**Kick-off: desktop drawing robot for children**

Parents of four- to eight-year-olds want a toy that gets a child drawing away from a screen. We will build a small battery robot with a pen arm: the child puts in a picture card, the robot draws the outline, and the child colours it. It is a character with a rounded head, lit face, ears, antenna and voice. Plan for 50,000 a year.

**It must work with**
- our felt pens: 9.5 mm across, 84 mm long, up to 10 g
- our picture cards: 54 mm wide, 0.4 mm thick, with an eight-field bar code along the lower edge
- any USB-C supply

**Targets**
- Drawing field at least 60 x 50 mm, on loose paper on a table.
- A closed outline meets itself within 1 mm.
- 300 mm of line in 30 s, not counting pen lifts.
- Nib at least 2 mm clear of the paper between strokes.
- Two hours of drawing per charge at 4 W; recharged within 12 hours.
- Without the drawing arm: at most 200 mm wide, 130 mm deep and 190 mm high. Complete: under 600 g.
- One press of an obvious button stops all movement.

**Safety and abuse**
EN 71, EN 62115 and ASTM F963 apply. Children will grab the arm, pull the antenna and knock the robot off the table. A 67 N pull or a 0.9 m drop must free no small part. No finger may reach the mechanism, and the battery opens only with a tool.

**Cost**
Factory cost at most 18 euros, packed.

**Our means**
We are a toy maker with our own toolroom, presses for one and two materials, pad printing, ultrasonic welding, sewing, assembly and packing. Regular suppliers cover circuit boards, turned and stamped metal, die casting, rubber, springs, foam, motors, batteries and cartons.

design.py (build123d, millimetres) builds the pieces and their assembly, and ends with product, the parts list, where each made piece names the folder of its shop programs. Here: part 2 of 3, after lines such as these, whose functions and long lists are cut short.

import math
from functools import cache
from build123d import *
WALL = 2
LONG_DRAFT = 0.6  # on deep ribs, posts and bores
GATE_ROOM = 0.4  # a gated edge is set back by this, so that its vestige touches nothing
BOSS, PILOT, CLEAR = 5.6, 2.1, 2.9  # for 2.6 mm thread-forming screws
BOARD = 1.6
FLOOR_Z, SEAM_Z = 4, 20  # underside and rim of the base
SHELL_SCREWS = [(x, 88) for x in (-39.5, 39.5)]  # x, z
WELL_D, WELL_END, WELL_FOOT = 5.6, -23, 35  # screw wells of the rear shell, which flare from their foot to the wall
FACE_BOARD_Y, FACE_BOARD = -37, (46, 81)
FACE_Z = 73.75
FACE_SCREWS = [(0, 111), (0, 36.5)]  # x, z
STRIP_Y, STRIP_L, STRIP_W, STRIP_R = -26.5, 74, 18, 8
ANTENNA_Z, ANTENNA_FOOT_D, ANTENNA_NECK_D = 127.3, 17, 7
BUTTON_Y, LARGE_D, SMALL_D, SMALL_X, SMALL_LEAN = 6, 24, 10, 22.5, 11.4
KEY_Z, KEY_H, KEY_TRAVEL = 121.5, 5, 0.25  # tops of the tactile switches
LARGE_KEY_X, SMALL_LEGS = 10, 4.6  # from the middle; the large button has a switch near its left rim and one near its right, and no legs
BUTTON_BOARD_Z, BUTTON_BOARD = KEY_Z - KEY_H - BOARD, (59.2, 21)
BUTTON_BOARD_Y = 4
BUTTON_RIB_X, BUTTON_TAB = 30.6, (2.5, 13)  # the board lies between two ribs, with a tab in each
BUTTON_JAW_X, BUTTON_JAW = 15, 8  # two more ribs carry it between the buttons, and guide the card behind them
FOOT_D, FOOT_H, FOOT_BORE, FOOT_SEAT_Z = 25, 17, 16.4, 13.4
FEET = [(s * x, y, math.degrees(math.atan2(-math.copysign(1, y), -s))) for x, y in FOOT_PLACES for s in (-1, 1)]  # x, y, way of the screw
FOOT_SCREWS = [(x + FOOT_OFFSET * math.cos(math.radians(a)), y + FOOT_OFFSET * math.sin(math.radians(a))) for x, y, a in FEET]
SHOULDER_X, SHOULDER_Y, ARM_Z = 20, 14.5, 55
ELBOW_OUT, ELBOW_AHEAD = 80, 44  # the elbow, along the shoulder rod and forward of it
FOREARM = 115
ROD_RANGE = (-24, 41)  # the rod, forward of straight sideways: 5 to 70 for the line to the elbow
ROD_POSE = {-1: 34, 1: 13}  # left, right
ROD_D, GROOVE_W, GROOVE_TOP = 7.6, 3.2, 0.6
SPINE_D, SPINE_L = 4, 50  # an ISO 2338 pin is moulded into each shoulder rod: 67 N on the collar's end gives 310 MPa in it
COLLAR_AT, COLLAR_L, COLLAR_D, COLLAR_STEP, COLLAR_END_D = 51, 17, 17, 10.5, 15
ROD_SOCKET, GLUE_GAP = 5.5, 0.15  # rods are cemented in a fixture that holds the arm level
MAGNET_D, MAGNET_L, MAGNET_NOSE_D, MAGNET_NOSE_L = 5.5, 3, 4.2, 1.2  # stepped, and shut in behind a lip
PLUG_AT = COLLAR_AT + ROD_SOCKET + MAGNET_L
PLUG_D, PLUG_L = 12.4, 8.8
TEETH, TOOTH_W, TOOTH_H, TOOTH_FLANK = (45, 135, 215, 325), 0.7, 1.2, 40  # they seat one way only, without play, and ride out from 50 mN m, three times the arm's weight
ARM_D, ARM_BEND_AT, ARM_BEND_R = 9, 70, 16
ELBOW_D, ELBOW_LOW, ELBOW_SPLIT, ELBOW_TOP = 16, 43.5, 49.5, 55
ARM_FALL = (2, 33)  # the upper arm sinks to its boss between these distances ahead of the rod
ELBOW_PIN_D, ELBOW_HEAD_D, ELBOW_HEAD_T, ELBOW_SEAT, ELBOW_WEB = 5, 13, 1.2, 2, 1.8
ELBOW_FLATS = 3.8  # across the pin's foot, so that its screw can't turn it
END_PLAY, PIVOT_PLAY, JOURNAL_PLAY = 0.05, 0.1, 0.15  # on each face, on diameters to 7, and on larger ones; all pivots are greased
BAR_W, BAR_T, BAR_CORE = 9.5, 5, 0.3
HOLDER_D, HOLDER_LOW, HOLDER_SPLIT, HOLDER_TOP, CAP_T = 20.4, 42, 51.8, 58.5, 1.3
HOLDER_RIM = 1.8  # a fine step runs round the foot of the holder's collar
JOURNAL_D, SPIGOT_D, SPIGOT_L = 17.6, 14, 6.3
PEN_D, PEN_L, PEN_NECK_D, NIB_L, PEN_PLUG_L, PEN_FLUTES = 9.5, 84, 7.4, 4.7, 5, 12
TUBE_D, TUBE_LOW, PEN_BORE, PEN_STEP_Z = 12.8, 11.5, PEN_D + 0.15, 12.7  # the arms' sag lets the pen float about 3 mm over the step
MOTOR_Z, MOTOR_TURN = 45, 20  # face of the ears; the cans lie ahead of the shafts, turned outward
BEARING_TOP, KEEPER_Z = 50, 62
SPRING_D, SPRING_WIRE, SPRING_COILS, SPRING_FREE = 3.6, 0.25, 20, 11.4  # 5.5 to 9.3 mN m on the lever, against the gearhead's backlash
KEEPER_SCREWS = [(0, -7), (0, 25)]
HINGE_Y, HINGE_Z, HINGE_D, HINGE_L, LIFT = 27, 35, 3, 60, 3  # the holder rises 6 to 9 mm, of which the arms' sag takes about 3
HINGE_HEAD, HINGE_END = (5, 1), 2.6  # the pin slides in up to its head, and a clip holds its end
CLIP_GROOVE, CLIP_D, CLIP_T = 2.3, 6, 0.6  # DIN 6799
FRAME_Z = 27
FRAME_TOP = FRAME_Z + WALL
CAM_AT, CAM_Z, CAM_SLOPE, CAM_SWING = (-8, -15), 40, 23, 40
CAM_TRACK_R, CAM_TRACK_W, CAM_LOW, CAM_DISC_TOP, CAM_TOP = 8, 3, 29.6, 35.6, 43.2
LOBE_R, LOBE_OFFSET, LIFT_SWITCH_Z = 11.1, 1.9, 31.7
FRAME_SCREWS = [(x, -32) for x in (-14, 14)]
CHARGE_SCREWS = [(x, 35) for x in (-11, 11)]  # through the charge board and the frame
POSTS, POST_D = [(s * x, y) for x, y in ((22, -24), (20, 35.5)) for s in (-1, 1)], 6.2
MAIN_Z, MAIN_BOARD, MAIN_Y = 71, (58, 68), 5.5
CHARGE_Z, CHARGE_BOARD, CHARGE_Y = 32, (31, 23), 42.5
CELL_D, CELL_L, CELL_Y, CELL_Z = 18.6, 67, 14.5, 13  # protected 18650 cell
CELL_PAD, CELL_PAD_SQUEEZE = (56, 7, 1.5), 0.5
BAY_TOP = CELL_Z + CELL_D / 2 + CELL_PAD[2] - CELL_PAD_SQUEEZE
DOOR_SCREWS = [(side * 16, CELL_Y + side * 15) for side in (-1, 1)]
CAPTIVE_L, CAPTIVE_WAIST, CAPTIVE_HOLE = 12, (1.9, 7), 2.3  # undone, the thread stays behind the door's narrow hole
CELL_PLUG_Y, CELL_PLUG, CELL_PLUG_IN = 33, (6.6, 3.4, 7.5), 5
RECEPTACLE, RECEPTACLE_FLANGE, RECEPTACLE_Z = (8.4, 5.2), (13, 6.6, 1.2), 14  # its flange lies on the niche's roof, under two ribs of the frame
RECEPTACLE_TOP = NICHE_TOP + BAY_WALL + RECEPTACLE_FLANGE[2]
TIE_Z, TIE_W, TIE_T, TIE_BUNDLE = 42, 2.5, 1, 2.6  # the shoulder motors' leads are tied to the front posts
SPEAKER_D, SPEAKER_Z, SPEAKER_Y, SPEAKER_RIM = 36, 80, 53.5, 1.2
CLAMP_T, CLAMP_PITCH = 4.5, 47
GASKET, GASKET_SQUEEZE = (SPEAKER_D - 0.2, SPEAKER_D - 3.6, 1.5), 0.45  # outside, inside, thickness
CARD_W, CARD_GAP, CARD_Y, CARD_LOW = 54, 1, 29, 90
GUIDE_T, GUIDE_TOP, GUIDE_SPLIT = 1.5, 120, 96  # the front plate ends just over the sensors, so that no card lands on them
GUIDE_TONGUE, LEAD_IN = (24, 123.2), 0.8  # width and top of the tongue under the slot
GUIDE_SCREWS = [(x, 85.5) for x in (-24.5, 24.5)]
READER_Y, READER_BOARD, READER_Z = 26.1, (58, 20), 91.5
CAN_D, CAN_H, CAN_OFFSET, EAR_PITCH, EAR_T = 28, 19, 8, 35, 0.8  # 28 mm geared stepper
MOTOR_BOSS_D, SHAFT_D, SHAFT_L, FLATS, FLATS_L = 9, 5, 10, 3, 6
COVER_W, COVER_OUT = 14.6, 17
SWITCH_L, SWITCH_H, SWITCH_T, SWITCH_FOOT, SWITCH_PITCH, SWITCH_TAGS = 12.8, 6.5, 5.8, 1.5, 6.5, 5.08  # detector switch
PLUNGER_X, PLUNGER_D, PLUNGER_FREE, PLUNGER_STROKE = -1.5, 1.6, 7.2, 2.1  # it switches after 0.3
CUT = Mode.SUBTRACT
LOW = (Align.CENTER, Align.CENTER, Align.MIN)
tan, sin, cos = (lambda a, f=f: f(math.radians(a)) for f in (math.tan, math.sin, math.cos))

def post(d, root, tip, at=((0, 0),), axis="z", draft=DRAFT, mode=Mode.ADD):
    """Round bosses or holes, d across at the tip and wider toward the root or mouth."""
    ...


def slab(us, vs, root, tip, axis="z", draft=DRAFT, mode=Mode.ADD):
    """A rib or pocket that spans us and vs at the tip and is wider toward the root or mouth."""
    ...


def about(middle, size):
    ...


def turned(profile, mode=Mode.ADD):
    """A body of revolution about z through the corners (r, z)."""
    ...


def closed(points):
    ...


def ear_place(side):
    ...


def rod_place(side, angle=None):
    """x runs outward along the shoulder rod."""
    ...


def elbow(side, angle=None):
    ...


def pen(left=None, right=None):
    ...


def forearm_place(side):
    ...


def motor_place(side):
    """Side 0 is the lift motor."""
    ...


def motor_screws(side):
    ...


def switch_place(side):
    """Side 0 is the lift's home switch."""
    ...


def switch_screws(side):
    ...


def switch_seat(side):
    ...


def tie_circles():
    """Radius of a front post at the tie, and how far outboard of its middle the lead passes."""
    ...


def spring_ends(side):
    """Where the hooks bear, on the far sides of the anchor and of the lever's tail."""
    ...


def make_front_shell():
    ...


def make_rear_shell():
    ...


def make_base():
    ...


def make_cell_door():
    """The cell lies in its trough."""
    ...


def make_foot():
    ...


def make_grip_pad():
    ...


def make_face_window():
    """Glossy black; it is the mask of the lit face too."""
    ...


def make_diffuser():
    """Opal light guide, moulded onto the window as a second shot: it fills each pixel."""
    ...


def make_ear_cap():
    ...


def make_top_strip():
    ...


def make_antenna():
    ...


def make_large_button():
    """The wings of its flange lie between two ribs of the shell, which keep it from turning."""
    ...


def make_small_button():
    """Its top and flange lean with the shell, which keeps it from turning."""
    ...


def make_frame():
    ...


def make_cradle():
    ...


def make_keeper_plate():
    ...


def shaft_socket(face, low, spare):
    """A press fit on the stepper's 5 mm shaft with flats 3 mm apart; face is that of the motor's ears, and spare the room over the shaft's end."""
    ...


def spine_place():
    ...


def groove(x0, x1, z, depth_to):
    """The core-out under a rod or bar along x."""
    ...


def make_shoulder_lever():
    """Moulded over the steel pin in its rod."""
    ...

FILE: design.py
def make_lift_cam():
    """A face cam with a slanted track, on an eccentric skirt that presses the home switch."""
    lobe = [(0, -LOBE_OFFSET)]
    with BuildPart() as cam:
        post(2 * CAM_TRACK_R + CAM_TRACK_W, CAM_DISC_TOP, CAM_TOP)
        post(2 * LOBE_R - 0.4, CAM_DISC_TOP, CAM_TOP, lobe, draft=LONG_DRAFT, mode=Mode.INTERSECT)
        post(2 * CAM_TRACK_R - CAM_TRACK_W - 0.4, CAM_TOP, CAM_DISC_TOP, mode=CUT)
        split(bisect_by=Plane(Pos(0, 0, CAM_Z) * Rot(-CAM_SLOPE, 0, 0)), keep=Keep.BOTTOM)
        post(2 * LOBE_R, CAM_LOW, CAM_DISC_TOP, lobe, draft=LONG_DRAFT)
        post(2 * (LOBE_R - WALL), CAM_LOW, CAM_DISC_TOP - WALL, lobe, mode=CUT)
        post(SHAFT_D + 4, CAM_DISC_TOP - 1, CAM_LOW)
        post(SHAFT_D + 3.6, CAM_DISC_TOP, FRAME_Z + SHAFT_L + WALL)
        shaft_socket(FRAME_Z, CAM_LOW, 0)
    return cam.part


def make_preload_spring(side):
    a, b = spring_ends(side)
    with BuildPart() as spring:
        Cylinder(SPRING_D / 2, (b - a).length, align=LOW)
        Cylinder(SPRING_D / 2 - SPRING_WIRE, (b - a).length, align=LOW, mode=CUT)
    return spring.part


# ---- Arms
def rod_socket(mouth, floor):
    """A cemented seat for a rod, with a key for the rod's groove; the rod's end shuts a magnet in."""
    way = math.copysign(1, floor - mouth)
    post(ROD_D + GLUE_GAP, mouth, floor, draft=LONG_DRAFT, mode=CUT)
    slab((MAGNET_D / 2 + 0.2, ROD_D / 2 + 0.3), about(0, GROOVE_W - GLUE_GAP), floor, mouth + way * 0.5, draft=LONG_DRAFT)
    post(MAGNET_D + 0.15, floor, floor + way * (MAGNET_L - MAGNET_NOSE_L), draft=0, mode=CUT)
    post(MAGNET_NOSE_D + 0.15, floor, floor + way * MAGNET_L, draft=0, mode=CUT)


def teeth(face, spare, mode):
    """Radial wedges on the floor of the collar, or their grooves in the plug, which are deeper and longer by spare."""
    with BuildPart(mode=Mode.PRIVATE) as tooth:
        slab((4.4 - spare, PLUG_D / 2 + 0.2), about(0, TOOTH_W - 2 * spare * tan(TOOTH_FLANK)), face, face + TOOTH_H + spare, draft=TOOTH_FLANK)
    add([Rot(0, 0, a) * tooth.part for a in TEETH], mode=mode)


def make_collar():
    r, end, seat = COLLAR_D / 2, COLLAR_END_D / 2, PLUG_AT - COLLAR_AT
    with BuildPart() as collar:
        turned([(0, 0), (r - 1.3, 0), (r - 0.3, 0.5), (r, 1.5), (r - 0.12, COLLAR_STEP - 0.5), (r - 0.5, COLLAR_STEP), (end + 0.1, COLLAR_STEP), (end, COLLAR_L - 0.3), (end - 0.3, COLLAR_L), (0, COLLAR_L)])
        turned([(5.1, 0), (6.4, 0), (6.3, seat - 2), (5.2, seat - 2)], CUT)  # cored out
        post(PLUG_D - 0.1, COLLAR_L, seat, mode=CUT)
        rod_socket(0, ROD_SOCKET)
        teeth(seat, 0, Mode.ADD)
    return collar.part


def make_arm_plug():
    with BuildPart() as plug:
        post(PLUG_D - 0.3, PLUG_L, 0)
        chamfer(plug.edges().group_by(Axis.Z)[0], 0.4)
        slab((PLUG_D / 2 - GATE_ROOM, PLUG_D), about(0, PLUG_D), 0, PLUG_L, draft=LONG_DRAFT, mode=CUT)  # a flat for the gate, underneath
        rod_socket(PLUG_L, MAGNET_L)
        teeth(0, 0.2, CUT)
    return plug.part


def elbow_foot(at, more, low, mode):
    """The foot of an elbow pin with its two flats, or its seat, which is larger by more."""
    with BuildSketch(Plane.XY.offset(low), mode=Mode.PRIVATE) as foot:
        with Locations(at):
            Circle((ELBOW_PIN_D + more) / 2)
            Rectangle(2 * ELBOW_PIN_D, ELBOW_FLATS + more, mode=Mode.INTERSECT)
    extrude(foot.sketch, ELBOW_SPLIT - low, mode=mode)


def arm_height(ahead):
    f = min(max((ahead - ARM_FALL[0]) / (ARM_FALL[1] - ARM_FALL[0]), 0), 1)
    return ARM_Z + ((ELBOW_LOW + ELBOW_SPLIT) / 2 - ARM_Z) * f * f * (3 - 2 * f)


def arm_stations():
    """Planes square to the left upper arm's middle line, each with the arm's thickness there."""
    start, centre = PLUG_AT + PLUG_L, Vector(ARM_BEND_AT, ARM_BEND_R)
    reach = Vector(ELBOW_OUT, ELBOW_AHEAD) - centre
    bend = 90 + math.degrees(math.atan2(reach.Y, reach.X) - math.acos(ARM_BEND_R / reach.length))
    lead, arc, run = ARM_BEND_AT - start, math.radians(bend) * ARM_BEND_R, math.sqrt(reach.length ** 2 - ARM_BEND_R ** 2) - 5
    stations = []
    for k in range(17):
        s = (lead + arc + run) * k / 16 - lead
        a = min(max(math.degrees(s / ARM_BEND_R), 0), bend)
        way = Vector(cos(a), sin(a))
        at = centre + Vector(sin(a), -cos(a)) * ARM_BEND_R + way * (s - math.radians(a) * ARM_BEND_R)
        z = arm_height(at.Y)
        thick = ARM_D + (ELBOW_SPLIT - ELBOW_LOW - 0.3 - ARM_D) * ((ARM_Z - z) / (ARM_Z - arm_height(ELBOW_AHEAD))) ** 2
        stations.append((Plane((at.X, at.Y, z), x_dir=(0, 0, -1), z_dir=way), thick))
    return stations


@cache
def make_left_upper_arm():
    boss, seat, stations = [(ELBOW_OUT, ELBOW_AHEAD)], ELBOW_SPLIT - ELBOW_SEAT, arm_stations()
    with BuildPart() as arm:
        post(ELBOW_D, ELBOW_LOW, ELBOW_SPLIT, boss, draft=0)
        fillet(arm.edges().filter_by(GeomType.CIRCLE), 0.4)
        add(Solid.make_loft([closed([p.from_local_coords((thick / 2 * cos(a), ARM_D / 2 * sin(a))) for a in range(0, 360, 30)]) for p, thick in stations]))
        post(ROD_D, PLUG_AT + MAGNET_L, PLUG_AT + PLUG_L, [(0, ARM_Z)], "x", 0)
        half = GROOVE_W / 2  # cored from below
        add(Solid.make_loft([Wire.make_polygon([p.from_local_coords(c) for c in ((2.4 - thick / 2, -half), (2.4 - thick / 2, half), (6, half + 0.15), (6, -half - 0.15))]) for p, thick in stations[1:-2]]), mode=CUT)
        groove(PLUG_AT, PLUG_AT + PLUG_L + 1, ARM_Z, ARM_Z + GROOVE_TOP)
        elbow_foot(boss[0], 0.05, seat, CUT)
        post(ELBOW_D - 5, ELBOW_LOW, seat - ELBOW_WEB, boss, mode=CUT)
        post(2.4, ELBOW_LOW, seat, boss, draft=0, mode=CUT)
    return arm.part


def make_right_upper_arm():
    with BuildPart() as arm:
        add(mirror(make_left_upper_arm(), Plane.XZ, mode=Mode.PRIVATE))
    return arm.part


def bar_line(side):
    """(x, z) along the middle of a forearm: it falls to the pen's collar on the left and rises to its ring on the right."""
    start, end = (ELBOW_SPLIT + END_PLAY + ELBOW_TOP) / 2, HOLDER_SPLIT + side * (BAR_T / 2 + 0.2)
    return [(4, start), (12, start), (FOREARM - 14, end), (FOREARM - 7, end)]


def forearm_bar(side):
    """The elbow's boss and the bar."""
    with BuildPart(mode=Mode.PRIVATE) as boss:
        post(ELBOW_D, ELBOW_SPLIT + END_PLAY, ELBOW_TOP, draft=0)
        fillet(boss.edges().filter_by(GeomType.CIRCLE), 0.4)
    with BuildSketch(Plane.YZ, mode=Mode.PRIVATE) as section:
        RectangleRounded(BAR_W, BAR_T, 2.1)
    add([boss.part, Solid.make_loft([Pos(x, 0, z) * section.sketch.wire() for x, z in bar_line(side)], ruled=True)])
    add(Solid.make_loft([Wire.make_polygon([(x, y, z + h) for y, h in ((-2.2, BAR_CORE), (2.2, BAR_CORE), (2.3, -3), (-2.3, -3))]) for x, z in bar_line(side)[1:3]], ruled=True), mode=CUT)  # cored from below
    post(ELBOW_HEAD_D + 0.3, ELBOW_TOP, ELBOW_TOP - ELBOW_HEAD_T - END_PLAY, draft=0, mode=CUT)
    post(ELBOW_PIN_D + PIVOT_PLAY, ELBOW_TOP, ELBOW_SPLIT, draft=0, mode=CUT)


def make_left_forearm():
    r, tube, at = HOLDER_D / 2, TUBE_D / 2, [(FOREARM, 0)]
    with BuildPart(mode=Mode.PRIVATE) as holder:
        turned([(0, TUBE_LOW), (tube - 1.2, TUBE_LOW), (tube - 0.3, TUBE_LOW + 0.7), (tube, TUBE_LOW + 2), (tube + 0.32, HOLDER_LOW), (r - 0.9, HOLDER_LOW), (r - 0.32, HOLDER_LOW + 0.6),
                (r - 0.3, HOLDER_LOW + HOLDER_RIM), (r - 0.1, HOLDER_LOW + HOLDER_RIM), (r, bar_line(-1)[-1][1]), (r, HOLDER_SPLIT - 0.2), (r - 0.2, HOLDER_SPLIT), (0, HOLDER_SPLIT)])
    with BuildPart() as forearm:
        forearm_bar(-1)
        add(Pos(FOREARM, 0) * holder.part)
        post(SPIGOT_D + GLUE_GAP, HOLDER_SPLIT, HOLDER_SPLIT - SPIGOT_L - 0.1, at, draft=LONG_DRAFT, mode=CUT)
        post(PEN_BORE - 0.05, HOLDER_SPLIT, PEN_STEP_Z, at, draft=0.55, mode=CUT)
        post(PEN_NECK_D + 0.2, PEN_STEP_Z, TUBE_LOW, at, draft=0, mode=CUT)
    return forearm.part


def make_right_forearm():
    at = [(FOREARM, 0)]
    with BuildPart() as forearm:
        forearm_bar(1)
        post(HOLDER_D, HOLDER_SPLIT + END_PLAY, HOLDER_TOP - CAP_T - END_PLAY, at, draft=0)
        post(JOURNAL_D + JOURNAL_PLAY, HOLDER_TOP - CAP_T, HOLDER_SPLIT, at, draft=LONG_DRAFT, mode=CUT)
    return forearm.part


def make_holder_cap():
    r, journal, spigot, bore, under = HOLDER_D / 2, JOURNAL_D / 2, SPIGOT_D / 2, PEN_BORE / 2, HOLDER_TOP - CAP_T
    low = HOLDER_SPLIT - SPIGOT_L
    with BuildPart() as cap:
        turned([(bore + 0.5, HOLDER_TOP), (r - 0.3, HOLDER_TOP), (r, HOLDER_TOP - 0.3), (r, under), (journal + 0.06, under), (journal, HOLDER_SPLIT), (spigot + 0.07, HOLDER_SPLIT),
                (spigot, low + 0.4), (spigot - 0.4, low), (bore, low), (bore + 0.14, HOLDER_TOP - 0.4)])
        for start in (-55, 125):  # two curved pockets core out the journal
            with BuildSketch(Plane.XY.offset(HOLDER_TOP)):
                SlotArc(CenterArc((0, 0), 7.05, start, 110, mode=Mode.PRIVATE), 1.7)
            extrude(amount=-3, mode=CUT)
    return cap.part


def make_elbow_pin():
    r, head, low, under = ELBOW_PIN_D / 2, ELBOW_HEAD_D / 2, ELBOW_SPLIT - ELBOW_SEAT, ELBOW_TOP - ELBOW_HEAD_T
    with BuildPart() as pin:
        turned([(0, ELBOW_TOP), (head - 0.25, ELBOW_TOP), (head, ELBOW_TOP - 0.25), (head, under), (r, under), (r, ELBOW_SPLIT), (0, ELBOW_SPLIT)])
        elbow_foot((0, 0), 0, low, Mode.ADD)
        chamfer(pin.faces().sort_by(Axis.Z)[0].edges(), 0.3)
        post(1.7, low, under, draft=0, mode=CUT)
        slab((-ELBOW_HEAD_D, GATE_ROOM - head), about(0, ELBOW_HEAD_D), ELBOW_TOP, under, mode=CUT)  # a flat for the gate
    return pin.part


# ---- Card guide, speaker clamp, pad and boards
def make_card_guide():
    """The card runs between a back plate below and a front plate above, so that the mould needs no blade."""
    half, front, back = CARD_W / 2 + 0.3, CARD_Y - CARD_GAP / 2, CARD_Y + CARD_GAP / 2
    low = GUIDE_SCREWS[0][1] - 3.5
    with BuildPart() as guide:
        slab((-half - GUIDE_T, half + GUIDE_T), (low, GUIDE_TOP), back + GUIDE_T, front - GUIDE_T, "y", LONG_DRAFT)
        slab((-half, half), (CARD_LOW, GUIDE_SPLIT + 1), front - GUIDE_T, back, "y", mode=CUT)
        slab((-half + 7, half - 7), (low - 1, CARD_LOW - GUIDE_T), front - GUIDE_T, back, "y", mode=CUT)
        slab((-half, half), (GUIDE_SPLIT, GUIDE_TOP + 1), back + GUIDE_T, front, "y", mode=CUT)
        slab(about(0, GUIDE_TONGUE[0]), (GUIDE_TOP - 1, GUIDE_TONGUE[1]), front, front - GUIDE_T, "y")
        for side in (-1, 1):  # the shell's ribs pass here
            slab(about(side * BUTTON_JAW_X, 2.6), (BUTTON_BOARD_Z - BUTTON_JAW - 0.6, GUIDE_TOP + 1), back, front - GUIDE_T, "y", mode=CUT)
        for top in (GUIDE_SPLIT, GUIDE_TONGUE[1]):  # lead-ins for the card's edge
            slab((1 - half, half - 1), (front, back), top + 0.1, top - LEAD_IN, draft=35, mode=CUT)
        post(BOSS, front - GUIDE_T, READER_Y, GUIDE_SCREWS, "y")
        post(CLEAR, READER_Y, back + GUIDE_T, GUIDE_SCREWS, "y", 0, CUT)
    return guide.part


def make_speaker_clamp():
    """Its ring squeezes the gasket onto the back of the speaker's rim, which lies at z = 0."""
    lugs = [(0, y) for y in about(0, CLAMP_PITCH)]
    with BuildPart() as clamp:
        with BuildSketch(Plane.XY.offset(CLAMP_T)):
            Circle(SPEAKER_D / 2 + 1.5)
            SlotOverall(CLAMP_PITCH + 7, 7, rotation=90)
        extrude(amount=1.6)
        post(SPEAKER_D - 0.2, CLAMP_T, GASKET[2] - GASKET_SQUEEZE)
        post(SPEAKER_D - 3.6, CLAMP_T + 2, 0, mode=CUT)
        post(CLEAR, 0, CLAMP_T + 2, lugs, draft=0, mode=CUT)
    return clamp.part


def make_speaker_gasket():
    with BuildPart() as gasket:
        with BuildSketch():
            Circle(GASKET[0] / 2)
            Circle(GASKET[1] / 2, mode=CUT)
        extrude(amount=GASKET[2])
    return gasket.part


def make_cell_pad():
    with BuildPart() as pad:
        with BuildSketch():
            RectangleRounded(*CELL_PAD[:2], 1)
        extrude(amount=CELL_PAD[2])
    return pad.part


BOARDS = {  # size, screw holes and place; the parts stand on the side of +z
    "main": (MAIN_BOARD, [(x, y - MAIN_Y) for x, y in POSTS], Pos(0, MAIN_Y, MAIN_Z)),
    "charge": (CHARGE_BOARD, [(x, y - CHARGE_Y) for x, y in CHARGE_SCREWS], Pos(0, CHARGE_Y, CHARGE_Z)),
    "button": (BUTTON_BOARD, [], Pos(0, BUTTON_BOARD_Y, BUTTON_BOARD_Z)),
    "face": (FACE_BOARD, [(x, z - FACE_Z) for x, z in FACE_SCREWS], Pos(0, FACE_BOARD_Y + BOARD, FACE_Z) * Rot(90, 0, 0)),
    "reader": (READER_BOARD, [(x, READER_Z - z) for x, z in GUIDE_SCREWS], Pos(0, READER_Y - BOARD, READER_Z) * Rot(-90, 0, 0)),
}
BOARD_R, BOARD_HOLE = 2, 2.8
SOCKETS = {  # x, y of the keyed sockets on the main board, in the robot
    "left motor": (-18, -15), "right motor": (18, -15), "lift motor": (17, -7), "left home": (-22, 3), "right home": (22, 3), "lift home": (8, -22),
    "face": (-8, -22), "buttons": (-17, -7), "reader": (0, 14), "speaker": (-12, 14),  # all ahead of the card reader
    "power": (-9, MAIN_Y + MAIN_BOARD[1] / 2),  # the mouth of a low socket at the rear edge, which the reader passes over
}
LEAD_PADS = {"face": (-8, 16), "button": (-11, -6.5), "reader": (9, 7)}  # where the leads are soldered, on each small board
CHARGE_OUT, CELL_SOCKET = (-9, 44), (CHARGE_BOARD[0] / 2, 45)  # sockets of the charge board, in the robot


def bare_board(name):
    size, holes, _ = BOARDS[name]
    with BuildPart() as board:
        with BuildSketch():
            RectangleRounded(*size, BOARD_R)
            if name == "button":
                Rectangle(size[0] + 2 * BUTTON_TAB[0], BUTTON_TAB[1])
            else:
                with Locations(holes):
                    Circle(BOARD_HOLE / 2, mode=CUT)
        extrude(amount=BOARD)
    return board.part


def make_main_board():
    return bare_board("main")


def make_charge_board():
    return bare_board("charge")


def make_button_board():
    return bare_board("button")


def make_face_board():
    return bare_board("face")


def make_reader_board():
    return bare_board("reader")


# ---- Bought parts
def make_stepper():
    with BuildPart() as motor:
        post(CAN_D, -CAN_H, 0, [(0, -CAN_OFFSET)], draft=0)
        fillet(motor.edges().group_by(Axis.Z)[0], 0.8)
        with BuildSketch(Plane.XY.offset(-EAR_T)):
            with Locations((0, -CAN_OFFSET)):
                SlotOverall(EAR_PITCH + 7, 7)
        extrude(amount=EAR_T)
        post(MOTOR_BOSS_D, 0, 1.5, draft=0)
        post(4.2, -1, 0, [(x, -CAN_OFFSET) for x in about(0, EAR_PITCH)], draft=0, mode=CUT)
        post(SHAFT_D + 0.1, -5.55, 2, draft=0, mode=CUT)
    return motor.part


def make_stepper_cover():
    with BuildPart() as cover:
        slab(about(0, COVER_W), (-CAN_OFFSET - COVER_OUT, -CAN_OFFSET), 1 - CAN_H, -1.5, draft=0)
        fillet(cover.edges().filter_by(Axis.Z), 1)
        post(CAN_D, -CAN_H, 0, [(0, -CAN_OFFSET)], draft=0, mode=CUT)
    return cover.part


def make_stepper_shaft():
    with BuildPart() as shaft:
        post(SHAFT_D, -5.5, SHAFT_L, draft=0)
        for side in (-1, 1):
            slab((-SHAFT_D, SHAFT_D), (side * FLATS / 2, side * SHAFT_D), SHAFT_L - FLATS_L, SHAFT_L, draft=0, mode=CUT)
    return shaft.part


def make_home_switch():
    top = SWITCH_H - SWITCH_FOOT
    with BuildPart() as case:
        slab(about(0, SWITCH_L), (-SWITCH_FOOT, top), 0, SWITCH_T, draft=0)
        chamfer(case.edges().filter_by(Axis.Z), 0.4)
        post(2, 0, SWITCH_T, [(x, 0) for x in about(0, SWITCH_PITCH)], draft=0, mode=CUT)
        post(PLUNGER_D + 0.1, top, top - 1.2 - PLUNGER_STROKE, [(PLUNGER_X, SWITCH_T / 2)], "y", 0, CUT)
        for x in (-SWITCH_TAGS, 0, SWITCH_TAGS):  # terminals
            slab(about(x, 0.5), (-SWITCH_FOOT - 3.5, -SWITCH_FOOT), *about(SWITCH_T / 2, 1.2), draft=0)
    return case.part


def make_home_plunger():
    with BuildPart() as plunger:
        post(PLUNGER_D, SWITCH_H - SWITCH_FOOT - 1.2, PLUNGER_FREE, [(PLUNGER_X, SWITCH_T / 2)], "y", 0)
        fillet(plunger.edges().group_by(Axis.Y)[-1], PLUNGER_D / 5)
    return plunger.part


def make_tactile_switch():
    with BuildPart() as body:
        Box(6, 6, 3.5, align=LOW)
        with GridLocations(7.5, 4.5, 2, 2):
            Box(1.5, 0.7, 0.3, align=LOW)
        post(3.7, 3.5, 2.7 - KEY_TRAVEL, draft=0, mode=CUT)
    return body.part


def make_tactile_key():
    with BuildPart() as key:
        post(3.5, 2.7, 5, draft=0)
        chamfer(key.edges().group_by(Axis.Z)[-1], 0.15)
    return key.part


def make_speaker():
    r = SPEAKER_D / 2
    with BuildPart() as speaker:
        turned([(r, 0), (r, -SPEAKER_RIM), (r - 2.7, -SPEAKER_RIM), (r - 3.1, -3.5), (8, -3.5), (8, -5.5), (0, -5.5), (0, -1), (5.8, -2.2), (r - 5.7, -0.5), (r - 2.4, -0.5), (r - 2.4, 0)])
        slab((-3, 3), (-14, -8.5), -3.5, -4.1, draft=0)  # terminals
    return speaker.part


def make_cell():
    with BuildPart() as cell:
        Cylinder(CELL_D / 2, CELL_L)
        chamfer(cell.edges().filter_by(GeomType.CIRCLE), 0.5)
    return cell.part


def plug_body(more, low, high, mode):
    """The cell's plug with its key, or the room for it."""
    slab(about(0, CELL_PLUG[0] + more), about(0, CELL_PLUG[1] + more), low, high, draft=0, mode=mode)
    slab(about(0, 2 + more), (0, CELL_PLUG[1] / 2 + 0.5), low, high, draft=0, mode=mode)


def make_cell_socket():
    high = RECEPTACLE_TOP - RECEPTACLE_Z
    with BuildPart() as socket:
        slab(about(0, RECEPTACLE[0]), about(0, RECEPTACLE[1]), 0, high, draft=0)
        slab(about(0, RECEPTACLE_FLANGE[0]), about(0, RECEPTACLE_FLANGE[1]), high - RECEPTACLE_FLANGE[2], high, draft=0)
        plug_body(0, 0, CELL_PLUG_IN, CUT)
    return socket.part


def make_cell_plug():
    back = CELL_PLUG_IN - CELL_PLUG[2]
    with BuildPart() as plug:
        plug_body(0.02, back, CELL_PLUG_IN, Mode.ADD)
        slab(about(0, RECEPTACLE[0]), about(0, CELL_PLUG[1] + 1), back, back + 1, draft=0)  # its grip
    return plug.part


def make_cable_tie():
    r, out = tie_circles()
    with BuildPart() as tie:
        for more, mode in ((TIE_T, Mode.ADD), (0, CUT)):
            with BuildSketch(Plane.XY.offset(-TIE_W / 2)):
                with BuildLine(mode=Mode.PRIVATE) as rounds:
                    CenterArc((0, 0), r + more, 0, 360)
                    CenterArc((out, 0), TIE_BUNDLE / 2 + more, 0, 360)
                make_hull(rounds.edges())
            extrude(amount=TIE_W, mode=mode)
        slab(about(0, 5), (-r - 0.2, -r - 3.8), *about(0, 4.7), draft=0)  # its head
    return tie.part


def make_magnet():
    nose, r = MAGNET_NOSE_D / 2, MAGNET_D / 2
    with BuildPart() as magnet:
        turned([(0, 0), (nose - 0.2, 0), (nose, 0.2), (nose, MAGNET_NOSE_L), (r, MAGNET_NOSE_L), (r, MAGNET_L - 0.2), (r - 0.2, MAGNET_L), (0, MAGNET_L)])
    return magnet.part


def make_rod_pin():
    with BuildPart() as pin:
        Cylinder(SPINE_D / 2, SPINE_L, align=LOW)
        chamfer(pin.edges().filter_by(GeomType.CIRCLE), 0.4)
    return pin.part


def make_hinge_pin():
    """The lugs lie between z = 0 and HINGE_L."""
    r, head, groove, under, clip = HINGE_D / 2, HINGE_HEAD[0] / 2, CLIP_GROOVE / 2, HINGE_L + 0.1, -0.1 - CLIP_T - 0.05
    with BuildPart() as pin:
        turned([(0, -HINGE_END), (r - 0.5, -HINGE_END), (r, 0.8 - HINGE_END), (r, clip), (groove, clip), (groove, -0.1), (r, -0.1),
                (r, under), (head, under), (head, under + HINGE_HEAD[1]), (0, under + HINGE_HEAD[1])])
    return pin.part


def make_hinge_clip():
    with BuildPart() as clip:
        with BuildSketch():
            Circle(CLIP_D / 2)
            Circle(CLIP_GROOVE / 2, mode=CUT)
            Rectangle(0.85 * CLIP_GROOVE, CLIP_D, align=(Align.CENTER, Align.MAX), mode=CUT)
        extrude(amount=CLIP_T)
    return clip.part


def make_screw(d, length, washer=0, waist=None):
    r, head, high = d / 2, 0.95 * d, 0.83 * d
    with BuildPart() as screw:
        turned([(0, -length), (0.2 * r, -length), (r, 0.8 * d - length), (r, 0), (head, 0), (head, 0.58 * high), (0.66 * head, high), (0, high)])
        if washer:
            post(washer, 0, 0.6, draft=0)
        if waist:
            turned([(waist[0] / 2, 0), (d, 0), (d, -waist[1]), (waist[0] / 2, -waist[1])], CUT)
        for us, vs in (((-r, r), about(0, 0.22 * d)), (about(0, 0.22 * d), (-r, r))):
            slab(us, vs, high, 0.4 * high, draft=0, mode=CUT)
    return screw.part


def make_pen_barrel():
    r, neck = PEN_D / 2, PEN_NECK_D / 2
    with BuildPart() as barrel:
        turned([(0, NIB_L), (2.3, NIB_L), (2.6, 9.3), (neck, 10.5), (neck, PEN_STEP_Z), (r, PEN_STEP_Z), (r, PEN_L - PEN_PLUG_L), (0, PEN_L - PEN_PLUG_L)])
    return barrel.part


def make_pen_nib():
    with BuildPart() as nib:
        turned([(0, 0), (0.4, 0), (1.3, 2), (1.7, NIB_L), (0, NIB_L)])
    return nib.part


def make_pen_plug():
    r = PEN_D / 2
    with BuildPart() as plug:
        turned([(0, 0), (r, 0), (r, 1.3), (r - 0.4, 1.7), (3.7, 1.7), (3.6, PEN_PLUG_L - 0.4), (3.2, PEN_PLUG_L), (0, PEN_PLUG_L)])
        with Locations((0, 0, 1.7)), PolarLocations(3.9, PEN_FLUTES):
            Cylinder(0.5, PEN_PLUG_L, align=LOW, mode=CUT)
    return plug.part


# ---- Leads and drawing
WIRE_D = 0.9


def lead(colours, corners, first, last, on_cradle=0):
    """A bundle of wires along straight runs with round bends. It fans out to its terminals, which lie a step apart: first at its start, last at its end.
    The first on_cradle points tilt with the cradle."""
    corners, spread = [Vector(c) for c in corners], (WIRE_D + 0.05) / 2 / sin(180 / len(colours))
    ways = [(b - a).normalized() for a, b in zip(corners, corners[1:])]
    across, middle, wires = Plane(corners[0], z_dir=ways[0]).x_dir, [], []
    for corner, before, after in zip(corners[1:], ways, ways[1:]):
        turn = before.get_angle(after)
        back = (spread + 4.5 * WIRE_D) * tan(turn / 2)
        middle.append((corner - before * back, before, across))
        across = across.rotate(Axis((0, 0, 0), before.cross(after)), turn)
        middle.append((corner + after * back, after, across))
    for n, colour in enumerate(colours):
        pin = n - (len(colours) - 1) / 2
        run = [(p + u.rotate(Axis((0, 0, 0), w), 360 * n / len(colours)) * spread, w) for p, w, u in middle[1:-1]]
        points = [(corners[0] + Vector(first) * pin, ways[0]), *run, (corners[-1] + Vector(last) * pin, ways[-1])]
        wires.append({"d": WIRE_D, "finish": f"{colour} plastic", "through": [["cradle" if k < on_cradle else "body", list(p), list(w)] for k, (p, w) in enumerate(points)]})
    return wires


def leads():
    """Those from the shells are 95 to 120 mm long, and are plugged in while their shell stands off; their slack folds in over the main board."""
    top, high, over, loop = MAIN_Z + BOARD + 6, MAIN_Z + 19, MAIN_Z + 15, MAIN_Z + 32
    coils, switch, pair, signals = ("blue", "white", "yellow", "orange", "red"), ("yellow", "black"), ("red", "black"), ("red", "black", "white", "grey", "green")
    pico, zh, ph, xh, pad = ((pitch, 0, 0) for pitch in (1.25, 1.5, 2, 2.5, 3.6))  # pitches of Molex PicoBlade and JST ZH, PH and XH plugs, and of solder pads
    cell, across, corner = (*pair, "white"), (0, 2, 0), (CELL_Y + 8.75, FLOOR_Z + WALL + 1.1)
    power, speaker, under = MAIN_Z + BOARD + 2.6, SPEAKER_Z + 11, FRAME_Z - 1.8
    at = lambda place, *p: (place * Pos(*p)).position
    along = lambda place, step: at(place, step, 0, 0) - place.position
    down = lambda name, z: [(*SOCKETS[name], z), (*SOCKETS[name], top)]
    wires = lambda side, out=0: at(motor_place(side), 0, -CAN_OFFSET - COVER_OUT - out, 4 - CAN_H)
    tabs = lambda side, out=0: at(switch_place(side), 0, -SWITCH_FOOT - 3.5 - out, SWITCH_T / 2)
    pads = lambda name, out=0: at(BOARDS[name][2], *LEAD_PADS[name], -out)
    outlet, tags = (lambda side: along(motor_place(side), 1.5)), (lambda side: along(switch_place(side), 2 * SWITCH_TAGS))
    bundles = []
    for side, name in ((-1, "left"), (1, "right")):
        rise, x, y = tabs(side, 5.2), side * (abs(POSTS[0][0]) + tie_circles()[1]), POSTS[0][1]
        bundles.append(lead(coils, [wires(side), wires(side, 7), (x, y, 33), (x, y, 54), (side * 32, y, 64), (side * 32, y, high), *down(f"{name} motor", high)], outlet(side), xh, 1))
        bundles.append(lead(switch, [tabs(side), rise, (rise.X, rise.Y, MAIN_Z - 3.5), (side * 32, 3, MAIN_Z - 3.5), (side * 32, 3, over), *down(f"{name} home", over)], tags(side), zh, 2))
    bundles += [
        lead(coils, [wires(0), wires(0, 14), (36, -21, 24), (36, -21, 66), (32, -7, 76), (32, -7, high), *down("lift motor", high)], outlet(0), xh),
        lead(switch, [tabs(0), tabs(0, 5), (13, -23, 41), (8, -31.3, 46), (8, -31.3, over), *down("lift home", over)], tags(0), zh),
        lead(pair, [pads("face"), pads("face", 6.4), (-8, -29, loop), (26, -29, loop), (26, -17, loop), *down("face", loop)], pad, xh),
        lead(signals, [pads("button"), pads("button", 11), (-11, -13, loop), (24, -13, loop), (24, -2, loop - 3), *down("buttons", loop - 6)], pad, ph),
        lead((*signals, "blue"), [pads("reader"), pads("reader", 6), (9, 18.5, loop), (27, 18.5, loop), (27, 6, loop), *down("reader", loop - 3)], pad, ph),
        lead(pair, [(0, SPEAKER_Y - 4.1, speaker), (0, 40, speaker), (-32, 40, speaker), (-32, 9, speaker), (-32, 9, loop), *down("speaker", loop)], (4.5, 0, 0), pico),
        lead(pair, [(*CHARGE_OUT, CHARGE_Z + BOARD + 6), (*CHARGE_OUT, MAIN_Z - 15), (-9, 44.5, power), (*SOCKETS["power"], power)], ph, (-2, 0, 0)),
        lead(cell, [(0, CELL_PLUG_Y, RECEPTACLE_Z + CELL_PLUG_IN - CELL_PLUG[2]), (0, CELL_PLUG_Y, corner[1]), (0, *corner), (-22, *corner), (2 - CELL_L / 2, CELL_Y + 7.7, CELL_Z - 5.2)], ph, (0, 0.55, 0.8)),
        lead(cell, [(0, CELL_PLUG_Y, RECEPTACLE_TOP), (0, CELL_PLUG_Y, under), (0, CELL_SOCKET[1], under), (22, CELL_SOCKET[1], under), (22, CELL_SOCKET[1], CHARGE_Z + 4), (*CELL_SOCKET, CHARGE_Z + 4)], ph, across),
    ]
    return [wire for bundle in bundles for wire in bundle]


def shoulder_moves(x, y, lift=0):
    """The shoulders' turns from the drawn pose that bring the nib over x, y, with both elbows outward.
    They draw it back by as much as the lift swings it forward, so that it rises and lands on one spot."""
    y = HINGE_Y + (y - HINGE_Y + HINGE_Z * sin(lift)) / cos(lift)
    upper, moves = math.hypot(ELBOW_OUT, ELBOW_AHEAD), {}
    for side, name in ((-1, "left shoulder"), (1, "right shoulder")):
        out, ahead = side * x - SHOULDER_X, SHOULDER_Y - y
        reach = math.hypot(out, ahead)
        angle = math.atan2(ahead, out) - math.acos((upper ** 2 + reach ** 2 - FOREARM ** 2) / (2 * upper * reach)) - math.atan2(ELBOW_AHEAD, ELBOW_OUT)
        moves[name] = round(math.degrees(angle) - ROD_POSE[side], 1)
    return moves

def strokes(points):
    """Moves from the drawn pose through points (x, y, lift), each as fast as the steppers can follow under its load."""
    moves, last = [], {"left shoulder": 0, "right shoulder": 0, "lift cam": 0}
    for x, y, lift in points:
        move = shoulder_moves(x, y, lift) | {"lift cam": CAM_SWING * lift / LIFT}
        seconds = max(abs(move[joint] - last[joint]) / (LIFT_SPEED if joint == "lift cam" else DRAW_SPEED) for joint in move)
        moves.append({"move": move, "seconds": math.ceil(100 * seconds) / 100, "steady": True})
        last = move
    return moves


DRAW_SPEED, LIFT_SPEED = 30, 50  # degrees a second; a stepper then gives 20 and 13 mN m, where a shoulder asks 14 and the cam 9
WING = [(0, -130), (10, -142), (25, -142), (26, -131), (12, -123), (27, -118), (34, -106), (28, -97), (12, -103), (0, -116)]  # right half of a butterfly
OUTLINE = [*WING[3:], *((-x, y) for x, y in WING[-2:0:-1]), *WING[:3]]
BUTTERFLY = [*((*point, 0) for point in OUTLINE), (*OUTLINE[-1], LIFT), (0, -136, LIFT), (0, -136, 0), (0, -116, 0)]  # then its body


if __name__ == "__main__":
    SIDES, MOTORS = (-1, 1), (-1, 1, 0)
    UP, FROM_BEHIND, ALONG_ROD = Rot(180, 0, 0), Rot(-90, 0, 0), Rot(0, 90, 0)
    foot, grip_pad, ear_cap, small_button = make_foot(), make_grip_pad(), make_ear_cap(), make_small_button()
    lever, collar, arm_plug, elbow_pin, magnet = make_shoulder_lever(), make_collar(), make_arm_plug(), make_elbow_pin(), make_magnet()
    stepper, stepper_cover, stepper_shaft = make_stepper(), make_stepper_cover(), make_stepper_shaft()
    home_switch, home_plunger, tactile_switch, tactile_key = make_home_switch(), make_home_plunger(), make_tactile_switch(), make_tactile_key()
    screw, long_screw, motor_screw, elbow_screw = make_screw(2.6, 8), make_screw(2.6, 12), make_screw(2.6, 6, 6.5), make_screw(2.2, 6.5)
    switch_screw, door_screw, cable_tie, rod_pin = make_screw(1.7, 10), make_screw(2.6, CAPTIVE_L, waist=CAPTIVE_WAIST), make_cable_tie(), make_rod_pin()
    cam_place = Pos(*CAM_AT) * Rot(0, 0, -CAM_SWING / 2)
    key_places = [Pos(x, BUTTON_Y, BUTTON_BOARD_Z + BOARD) * Rot(0, 0, 90) for x in (-LARGE_KEY_X, -SMALL_X, SMALL_X, LARGE_KEY_X)]
    spring_places = [Plane(a, z_dir=b - a).location for a, b in map(spring_ends, SIDES)]

    assembly = Compound(children=[
        make_base(),  # Base-1
        make_cell_door(),  # Cell door-1
        make_front_shell(),  # Front shell-1
        make_rear_shell(),  # Rear shell-1
        *[Pos(x, y) * Rot(0, 0, a) * foot for x, y, a in FEET],  # Foot
        *[Pos(x, y) * grip_pad for x, y, _ in FEET],  # Grip pad
        make_face_window(),  # Face window-1
        make_diffuser(),  # Diffuser-1
        *[ear_place(s) * ear_cap for s in SIDES],  # Ear cap
        make_top_strip(),  # Top strip-1
        Pos(0, STRIP_Y, ANTENNA_Z) * make_antenna(),  # Antenna-1
        Pos(0, BUTTON_Y, KEY_Z) * make_large_button(),  # Large button-1
        *[Pos(s * SMALL_X, BUTTON_Y, KEY_Z) * Rot(0, 0, 90 - 90 * s) * small_button for s in SIDES],  # Small button
        make_frame(),  # Frame-1
        make_cradle(),  # Cradle-1
        make_keeper_plate(),  # Keeper plate-1
        Pos(-HINGE_L / 2, HINGE_Y, HINGE_Z) * ALONG_ROD * make_hinge_pin(),  # Hinge pin-1
        Pos(-HINGE_L / 2 - 0.12 - CLIP_T, HINGE_Y, HINGE_Z) * ALONG_ROD * make_hinge_clip(),  # Hinge clip-1
        cam_place * make_lift_cam(),  # Lift cam-1
        *[motor_place(s) * stepper for s in MOTORS],  # Stepper
        *[motor_place(s) * stepper_cover for s in MOTORS],  # Stepper cover
        *[(rod_place(s) * Pos(0, 0, MOTOR_Z) if s else cam_place * Pos(0, 0, FRAME_Z)) * stepper_shaft for s in MOTORS],  # Stepper shaft
        *[switch_place(s) * home_switch for s in MOTORS],  # Home switch
        *[switch_place(s) * home_plunger for s in MOTORS],  # Home plunger
        *[rod_place(s) * lever for s in SIDES],  # Shoulder lever
        *[rod_place(s) * spine_place() * rod_pin for s in SIDES],  # Rod pin
        spring_places[0] * make_preload_spring(-1),  # Left preload spring-1
        spring_places[1] * make_preload_spring(1),  # Right preload spring-1
        *[rod_place(s) * Pos(COLLAR_AT, 0, ARM_Z) * ALONG_ROD * collar for s in SIDES],  # Collar
        *[rod_place(s) * Pos(PLUG_AT, 0, ARM_Z) * ALONG_ROD * arm_plug for s in SIDES],  # Arm plug
        *[rod_place(s) * Pos(PLUG_AT, 0, ARM_Z) * Rot(0, -90, 0) * magnet for s in SIDES],  # Magnet
        *[rod_place(s) * Pos(PLUG_AT, 0, ARM_Z) * ALONG_ROD * magnet for s in SIDES],  # Arm magnet
        rod_place(-1) * make_left_upper_arm(),  # Left upper arm-1
        rod_place(1) * make_right_upper_arm(),  # Right upper arm-1
        *[rod_place(s) * Pos(ELBOW_OUT, -s * ELBOW_AHEAD) * elbow_pin for s in SIDES],  # Elbow pin
        forearm_place(-1) * make_left_forearm(),  # Left forearm-1
        forearm_place(1) * make_right_forearm(),  # Right forearm-1
        Pos(pen()) * Rot(0, 0, -30) * make_holder_cap(),  # Holder cap-1
        Pos(pen()) * make_pen_barrel(),  # Pen barrel-1
        Pos(pen()) * make_pen_nib(),  # Pen nib-1
        Pos(pen()) * Pos(0, 0, PEN_L - PEN_PLUG_L) * make_pen_plug(),  # Pen plug-1
        Pos(0, CELL_Y, CELL_Z) * ALONG_ROD * make_cell(),  # Cell-1
        Pos(0, CELL_Y, BAY_TOP - CELL_PAD[2]) * make_cell_pad(),  # Cell pad-1
        Pos(0, CELL_PLUG_Y, RECEPTACLE_Z) * make_cell_socket(),  # Cell socket-1
        Pos(0, CELL_PLUG_Y, RECEPTACLE_Z) * make_cell_plug(),  # Cell plug-1
        *[Pos(x, y, TIE_Z) * Rot(0, 90 - 90 * s, 0) * cable_tie for s, (x, y) in zip(SIDES, POSTS)],  # Cable tie
        Pos(0, SPEAKER_Y, SPEAKER_Z) * FROM_BEHIND * make_speaker(),  # Speaker-1
        Pos(0, SPEAKER_Y - SPEAKER_RIM, SPEAKER_Z) * Rot(90, 0, 0) * make_speaker_clamp(),  # Speaker clamp-1
        Pos(0, SPEAKER_Y - SPEAKER_RIM, SPEAKER_Z) * Rot(90, 0, 0) * make_speaker_gasket(),  # Speaker gasket-1
        make_card_guide(),  # Card guide-1
        BOARDS["main"][2] * make_main_board(),  # Main board-1
        BOARDS["charge"][2] * make_charge_board(),  # Charge board-1
        BOARDS["button"][2] * make_button_board(),  # Button board-1
        BOARDS["face"][2] * make_face_board(),  # Face board-1
        BOARDS["reader"][2] * make_reader_board(),  # Reader board-1
        *[place * tactile_switch for place in key_places],  # Tactile switch
        *[place * tactile_key for place in key_places],  # Tactile key
        *[Pos(x, y, (MOTOR_Z if s else FRAME_Z) - EAR_T) * UP * motor_screw for s in MOTORS for x, y in motor_screws(s)],  # Motor screw
        *[Pos(x, y, switch_seat(s) + SWITCH_T) * switch_screw for s in MOTORS for x, y in switch_screws(s)],  # Switch screw
        *[Pos(elbow(s)) * Pos(0, 0, ELBOW_SPLIT - ELBOW_SEAT - ELBOW_WEB) * UP * elbow_screw for s in SIDES],  # Elbow screw
        *[Pos(x, y, KEEPER_Z + WALL) * screw for x, y in KEEPER_SCREWS],  # Screw
        *[Pos(x, y, FRAME_TOP) * screw for x, y in FRAME_SCREWS],  # Screw
        *[Pos(x, y, MAIN_Z + BOARD) * screw for x, y in POSTS],  # Screw
        *[Pos(x, FACE_BOARD_Y + BOARD, z) * FROM_BEHIND * screw for x, z in FACE_SCREWS],  # Screw
        *[Pos(0, SPEAKER_Y - SPEAKER_RIM - CLAMP_T - 1.6, z) * Rot(90, 0, 0) * screw for z in about(SPEAKER_Z, CLAMP_PITCH)],  # Screw
        *[Pos(x, WELL_END + WALL, z) * FROM_BEHIND * screw for x, z in SHELL_SCREWS],  # Screw
        *[Pos(x, y, FLOOR_Z) * UP * door_screw for x, y in DOOR_SCREWS],  # Door screw
        *[Pos(x, y, CHARGE_Z + BOARD) * long_screw for x, y in CHARGE_SCREWS],  # Long screw
        *[Pos(x, READER_Y - BOARD, z) * Rot(90, 0, 0) * long_screw for x, z in GUIDE_SCREWS],  # Long screw
        *[Pos(x, y, FOOT_SEAT_Z) * UP * long_screw for x, y in FOOT_SCREWS],  # Long screw
    ])

    def made(name, material, finish, **more):
        return name, {"folder": name.lower().replace(" ", "_"), "material": material, "finish": finish, **more}

    WHITE, BLACK, GREY, POM = "white plastic", "black plastic", "#c6c7cb plastic", "acetal (POM)"
    STEPPER = "small geared stepper 5 V, 1:64, can 28 mm, shaft 5 mm"
    MICROSWITCH = "light-force detector switch with pin plunger, 13 x 6, 2.1 mm stroke, 0.25 N, 0.1 A, solder tags"
    TACTILE = "tactile switch 6 x 6 x 5, surface mount, 1.6 N"
    MAGNET = "stepped neodymium magnet 5.5 / 4.2 x 3, N52, nickel-plated, {} pole on the nose, 5 N as a pair"
    FELT_PEN = "felt pen 9.5 x 84"
    pieces = dict([
        *(made(name, "ABS", WHITE) for name in ("Base", "Cell door", "Front shell", "Rear shell", "Foot", "Frame", "Shoulder lever", "Arm plug", "Left upper arm", "Right upper arm", "Left forearm", "Right forearm", "Holder cap")),
        *(made(name, "ABS", BLACK) for name in ("Ear cap", "Large button", "Small button", "Collar", "Card guide", "Speaker clamp")),
        *(made(name, POM, WHITE) for name in ("Cradle", "Keeper plate", "Lift cam", "Elbow pin")),
        *(made(f"{name} board", "FR4", "green") for name in ("Main", "Charge", "Button", "Face", "Reader")),
        *(made(f"{name} preload spring", "spring steel", "steel") for name in ("Left", "Right")),
        made("Top strip", "ABS", GREY), made("Antenna", "silicone", GREY), made("Grip pad", "silicone", GREY),
        made("Face window", "PC", BLACK), made("Diffuser", "PC", WHITE), made("Cell pad", "foam", "black foam"), made("Speaker gasket", "foam", "black foam"),
    ]) | {
        "Stepper": {"bought": STEPPER, "material": "zinc steel", "finish": "zinc steel", "grams": 38},
        "Stepper cover": {"bought": STEPPER, "material": "abs", "finish": "blue plastic", "grams": 1},
        "Stepper shaft": {"bought": STEPPER, "material": "steel", "finish": "steel", "grams": 2},
        "Home switch": {"bought": MICROSWITCH, "material": "pbt", "finish": BLACK, "grams": 0.5},
        "Home plunger": {"bought": MICROSWITCH, "material": "pbt", "finish": "red plastic", "grams": 0.01},
        "Tactile switch": {"bought": TACTILE, "material": "pa6", "finish": BLACK, "grams": 0.25},
        "Tactile key": {"bought": TACTILE, "material": "pom", "finish": "grey plastic", "grams": 0.034},
        "Speaker": {"bought": "film-cone loudspeaker 36 mm, 8 ohm, 0.5 W", "material": "zinc steel", "finish": "zinc steel", "grams": 9},
        "Cell": {"bought": "lithium-ion cell 18650, 3.7 V 2400 mAh, with protection board, thermistor and plug", "finish": "blue plastic", "grams": 45},
        "Pen barrel": {"bought": FELT_PEN, "material": "PP", "finish": WHITE, "grams": 5},
        "Pen nib": {"bought": FELT_PEN, "material": "PP", "finish": BLACK, "grams": 0.1},
        "Pen plug": {"bought": FELT_PEN, "material": "PP", "finish": BLACK, "grams": 0.4},
        "Cell plug": {"bought": "keyed plug on the cell's lead, 3 ways, 2 mm pitch, 2 A", "material": "pa66", "finish": WHITE, "grams": 0.2},
        "Cell socket": {"bought": "keyed panel socket with flange, 3 ways, 2 mm pitch, 2 A", "material": "pa66", "finish": WHITE, "grams": 0.4},
        "Cable tie": {"bought": "cable tie 2.5 x 100, nylon, 80 N", "material": "pa66", "finish": WHITE, "grams": 0.1, "flexible": True},
        "Magnet": {"bought": MAGNET.format("north"), "material": "neodymium", "finish": "chrome", "grams": 0.45},
        "Arm magnet": {"bought": MAGNET.format("south"), "material": "neodymium", "finish": "chrome", "grams": 0.45},
        "Rod pin": {"bought": "ISO2338 4x50"},
        "Hinge pin": {"bought": "headed steel hinge pin 3 x 60 with a groove for an E-clip", "material": "steel", "finish": "zinc steel", "grams": 3.6},
        "Hinge clip": {"bought": "DIN6799 2.3"},
        "Door screw": {"bought": "captive pan-head tapping screw 2.6 x 12, shank waisted to 1.9", "material": "zinc steel", "finish": "zinc steel", "grams": 0.5,
                       "threads": [{"male": True, "d": 2.6, "pitch": -1.17, "from": [0, 0, -CAPTIVE_WAIST[1]], "to": [0, 0, -CAPTIVE_L]}]},
        "Screw": {"bought": "TAPPING 2.6x8"},
        "Long screw": {"bought": "TAPPING 2.6x12"},
        "Motor screw": {"bought": "washer-head tapping screw 2.6 x 6, head 6.5", "material": "zinc steel", "finish": "zinc steel", "grams": 0.5,
                        "threads": [{"male": True, "d": 2.6, "pitch": -1.17, "from": [0, 0, 0], "to": [0, 0, -6]}]},
        "Switch screw": {"bought": "TAPPING 1.7x10"},
        "Elbow screw": {"bought": "TAPPING 2.2x6.5"},
    }

    def copies(name, *numbers):
        return [f"{name}-{n}" for n in numbers]

    def put(names, way=None, travel=30):
        return {"put": names, "from": list(way), "travel": travel} if way else {"put": names}

    def outward(side):
        return (rod_place(side) * Pos(1, 0, 0)).position - rod_place(side).position

    def plunger_joint(name, side, on):
        place = switch_place(side)
        tip, foot = ((place * Pos(PLUNGER_X, y, SWITCH_T / 2)).position for y in (PLUNGER_FREE, PLUNGER_FREE - 1))
        return {"name": name, "type": "slide", "on": on, "moves": f"{name} plunger", "at": list(tip), "axis": list(foot - tip), "range": [0, PLUNGER_STROKE]}

    ABOVE, BELOW, AHEAD, BEHIND = (0, 0, 1), (0, 0, -1), (0, -1, 0), (0, 1, 0)
    ARMS = ((1, -1, "left"), (2, 1, "right"))
    KEYS = (("power button", ["Large button-1", *copies("Tactile key", 1, 4)], 0), ("left button", ["Small button-1", "Tactile key-2"], -SMALL_X), ("right button", ["Small button-2", "Tactile key-3"], SMALL_X))
    ELBOW_RANGE = {-1: [-59, 30], 1: [-53.5, 35.5]}  # 45 to 134 between upper arm and forearm
    STEPPER_TORQUE, STEPPER_SPEED = 0.03, 90  # with 4.4 V on the coils; the torque holds at slow speed, and the speed with little load
    stepper_unit = lambda n: [f"Stepper-{n}", f"Stepper cover-{n}", f"Stepper shaft-{n}"]
    switch_unit = lambda n: [f"Home switch-{n}", f"Home plunger-{n}"]

    product = {
        "name": "Children's drawing robot",
        "yearly": 50000,
        "pieces": pieces,
        "bodies": {
            "body": ["Base-1"],
            "cradle": ["Cradle-1", "Keeper plate-1", *copies("Stepper", 1, 2), *copies("Stepper cover", 1, 2), *copies("Home switch", 1, 2), *copies("Motor screw", 1, 2, 3, 4), *copies("Switch screw", 1, 2, 3, 4), *copies("Screw", 1, 2)],
            "cam": ["Lift cam-1", "Stepper shaft-3"],
            **{f"{name} upper arm": [f"{piece}-{n}" for piece in ("Shoulder lever", "Rod pin", "Stepper shaft", "Collar", "Arm plug", "Magnet", "Arm magnet", "Elbow pin", "Elbow screw")] + [f"{name.title()} upper arm-1"] for n, _, name in ARMS},
            "left forearm": ["Left forearm-1", "Holder cap-1", "Pen barrel-1", "Pen nib-1", "Pen plug-1"],  # the pen is free to rise in its tube
            "right forearm": ["Right forearm-1"],
            **{f"{name} home plunger": [f"Home plunger-{n}"] for n, name in enumerate(("left", "right", "lift"), 1)},
            **{name: moved for name, moved, _ in KEYS},  # a cap only lies on its keys
        },
        "joins": [
            ["Collar-1", "Shoulder lever-1", "glue"], ["Collar-2", "Shoulder lever-2", "glue"], ["Arm plug-1", "Left upper arm-1", "glue"], ["Arm plug-2", "Right upper arm-1", "glue"],
            ["Magnet-1", "Arm magnet-1", "magnet"], ["Magnet-2", "Arm magnet-2", "magnet"],  # drawn touching; the teeth seat up to 0.1 sooner
            ["Shoulder lever-1", "Rod pin-1", "overmould"], ["Shoulder lever-2", "Rod pin-2", "overmould"],
            ["Shoulder lever-1", "Stepper shaft-1", "press"], ["Shoulder lever-2", "Stepper shaft-2", "press"], ["Lift cam-1", "Stepper shaft-3", "press"],
            ["Hinge clip-1", "Hinge pin-1", "snap"], ["Cell plug-1", "Cell socket-1", "press"], ["Speaker gasket-1", "Speaker-1", "glue"],
            ["Cable tie-1", "Frame-1", "tie"], ["Cable tie-2", "Frame-1", "tie"],
            ["Holder cap-1", "Left forearm-1", "glue"], ["Pen barrel-1", "Left forearm-1", "rests"], ["Cell pad-1", "Base-1", "glue"],
            ["Diffuser-1", "Face window-1", "overmould"], ["Top strip-1", "Front shell-1", "glue"], ["Antenna-1", "Top strip-1", "snap"],
            *([f"Grip pad-{n}", f"Foot-{n}", "press"] for n in (1, 2, 3, 4)),
            *([f"Tactile switch-{n}", "Button board-1", "solder"] for n in (1, 2, 3, 4)),
        ],
        "joints": [
            {"name": "lift cam", "type": "hinge", "on": "body", "moves": "cam", "at": [*CAM_AT, FRAME_Z], "axis": [0, 0, 1], "range": [0, CAM_SWING]},
            {"name": "pen lift", "type": "hinge", "on": "body", "moves": "cradle", "at": [0, HINGE_Y, HINGE_Z], "axis": [-1, 0, 0], "range": [0, LIFT + 0.1]},
            *({"name": f"{name} shoulder", "type": "hinge", "on": "cradle", "moves": f"{name} upper arm", "at": [s * SHOULDER_X, SHOULDER_Y, ARM_Z], "axis": [0, 0, -s],
               "range": [end - ROD_POSE[s] for end in ROD_RANGE], "after": {f"{other} shoulder": 0}} for (_, s, name), other in zip(ARMS, ("right", "left"))),
            *({"name": f"{name} elbow", "type": "hinge", "on": f"{name} upper arm", "moves": f"{name} forearm", "at": [elbow(s).X, elbow(s).Y, ELBOW_SPLIT], "axis": [0, 0, s], "range": ELBOW_RANGE[s]} for _, s, name in ARMS),
            plunger_joint("left home", -1, "cradle"), plunger_joint("right home", 1, "cradle"), plunger_joint("lift home", 0, "body"),
            *({"name": name, "type": "slide", "on": "body", "moves": name, "at": [x, BUTTON_Y, KEY_Z], "axis": [0, 0, -1], "range": [0, KEY_TRAVEL]} for name, _, x in KEYS),
        ],
        "loops": [{"between": ["left forearm", "right forearm"], "at": [pen().X, pen().Y, HOLDER_SPLIT], "axis": [0, 0, 1]}],
        "followers": [
            {"joint": "pen lift", "between": ["Cradle-1", "Lift cam-1"], "toward": -1},
            *({"joint": f"{name} home", "between": [f"Home plunger-{n}", f"Shoulder lever-{n}"], "toward": -1} for n, _, name in ARMS),
            {"joint": "lift home", "between": ["Home plunger-3", "Lift cam-1"], "toward": -1},
        ],
        "springs": [{"copy": f"{name.title()} preload spring-1", "from": ["cradle", list(spring_ends(s)[0])], "to": [f"{name} upper arm", list(spring_ends(s)[1])]} for _, s, name in ARMS],
        "drives": [{"joint": joint, "by": [f"Stepper-{n}", f"Stepper shaft-{n}"], "rated": STEPPER_TORQUE, "peak": STEPPER_TORQUE, "speed": STEPPER_SPEED, "brake": False}
                   for n, joint in enumerate(("left shoulder", "right shoulder", "lift cam"), 1)],
        "tools": [{"on": "Pen nib-1", "at": [pen().X, pen().Y, 0], "payload_kg": 0.005}],  # besides the 5.5 g of the pen drawn: pens weigh up to 10 g
        # Rails: USB 5 V, 0.3 A, into the charger on the charge board. Cell 3.7 V, 1.3 A at most, by 3 wires (with the thermistor's) and a plug to the 2 A fuse on the charge board, and 2 on to the main board's latch.
        #   From the latch: 5.3 V, 0.75 A (step-up converter) for motors, amplifier and face; 3.3 V, 0.1 A (regulator) for controller, memory and card reader.
        # Steppers, 0.18 A each: two ULN2003 arrays, 5 wires each. Home switches: controller inputs, 2 wires each. Face LEDs: an array channel, 2 wires.
        # Buttons: controller inputs, 5 wires, fed behind the fuse through 1 kohm; the large one has two switches in parallel. They clock a debounced flip-flop on the main board, fed ahead of the latch, which sets the latch and at the next press drops it without the controller; that cuts the drives.
        # Card sensors: a multiplexer on the reader board and the controller's analogue input, 6 wires; each has a threshold of its own, stored at the final test.
        # Speaker: amplifier, 2 wires.
        "cables": leads(),  # each ends in a keyed plug, which is not drawn
        "order": [
            *({"group": f"{name} rod", "steps": [put([f"Rod pin-{n}"]), put([f"Shoulder lever-{n}"], -outward(s), 60)]} for n, s, name in ARMS),  # the lever is moulded on, not put on
            *({"group": f"{name} lever", "steps": [put([f"Collar-{n}"]), put([f"Magnet-{n}"], -outward(s)), put([f"@{name} rod"], -outward(s))]} for n, s, name in ARMS),
            {"group": "cradle", "steps": [
                put(["Cradle-1"]), put(stepper_unit(1), BELOW), put(stepper_unit(2), BELOW), put(copies("Motor screw", 1, 2, 3, 4), BELOW),
                put(switch_unit(1), ABOVE), put(switch_unit(2), ABOVE), put(copies("Switch screw", 1, 2, 3, 4), ABOVE), put(["@left lever"], ABOVE), put(["@right lever"], ABOVE),
                put(["Left preload spring-1", "Right preload spring-1"], ABOVE), put(["Keeper plate-1"], ABOVE), put(copies("Screw", 1, 2), ABOVE)]},  # the springs are stretched over their posts
            {"group": "mechanism", "steps": [
                put(["Frame-1"]), put(stepper_unit(3), BELOW), put(copies("Motor screw", 5, 6), BELOW), put(["Lift cam-1"], ABOVE, 50), put(switch_unit(3), ABOVE, 50),
                put(copies("Switch screw", 5, 6), ABOVE, 50), put(["@cradle"], ABOVE, 60), put(["Hinge pin-1"], (1, 0, 0), 110), put(["Hinge clip-1"], BEHIND), {"put": copies("Cable tie", 1, 2), "in_place": "tied"}]},
            put(["Base-1"]), put(["Cell pad-1"], BELOW), put(["Cell socket-1"], ABOVE), put(["@mechanism"], ABOVE, 40), put(copies("Screw", 3, 4), ABOVE, 55),
            put(["Charge board-1"], BEHIND, 40), put(copies("Long screw", 1, 2), ABOVE, 55), put(["Main board-1"], ABOVE), put(copies("Screw", 5, 6, 7, 8), ABOVE),
            {"group": "buttons", "steps": [put(["Button board-1"]), *(put([f"Tactile switch-{n}", f"Tactile key-{n}"], ABOVE) for n in (1, 2, 3, 4))]},
            {"group": "back", "steps": [
                put(["Rear shell-1"]), put(["Speaker-1"], AHEAD, 90), put(["Speaker gasket-1"], AHEAD, 90), put(["Speaker clamp-1"], AHEAD, 90), put(copies("Screw", 11, 12), AHEAD, 90),
                put(["Card guide-1"], AHEAD, 60), put(["Reader board-1"], AHEAD, 60), put(copies("Long screw", 3, 4), AHEAD, 70),
                put(["Large button-1", *copies("Small button", 1, 2)], BELOW, 115), put(["@buttons"], AHEAD, 50), put(copies("Ear cap", 1, 2), AHEAD, 50)]},
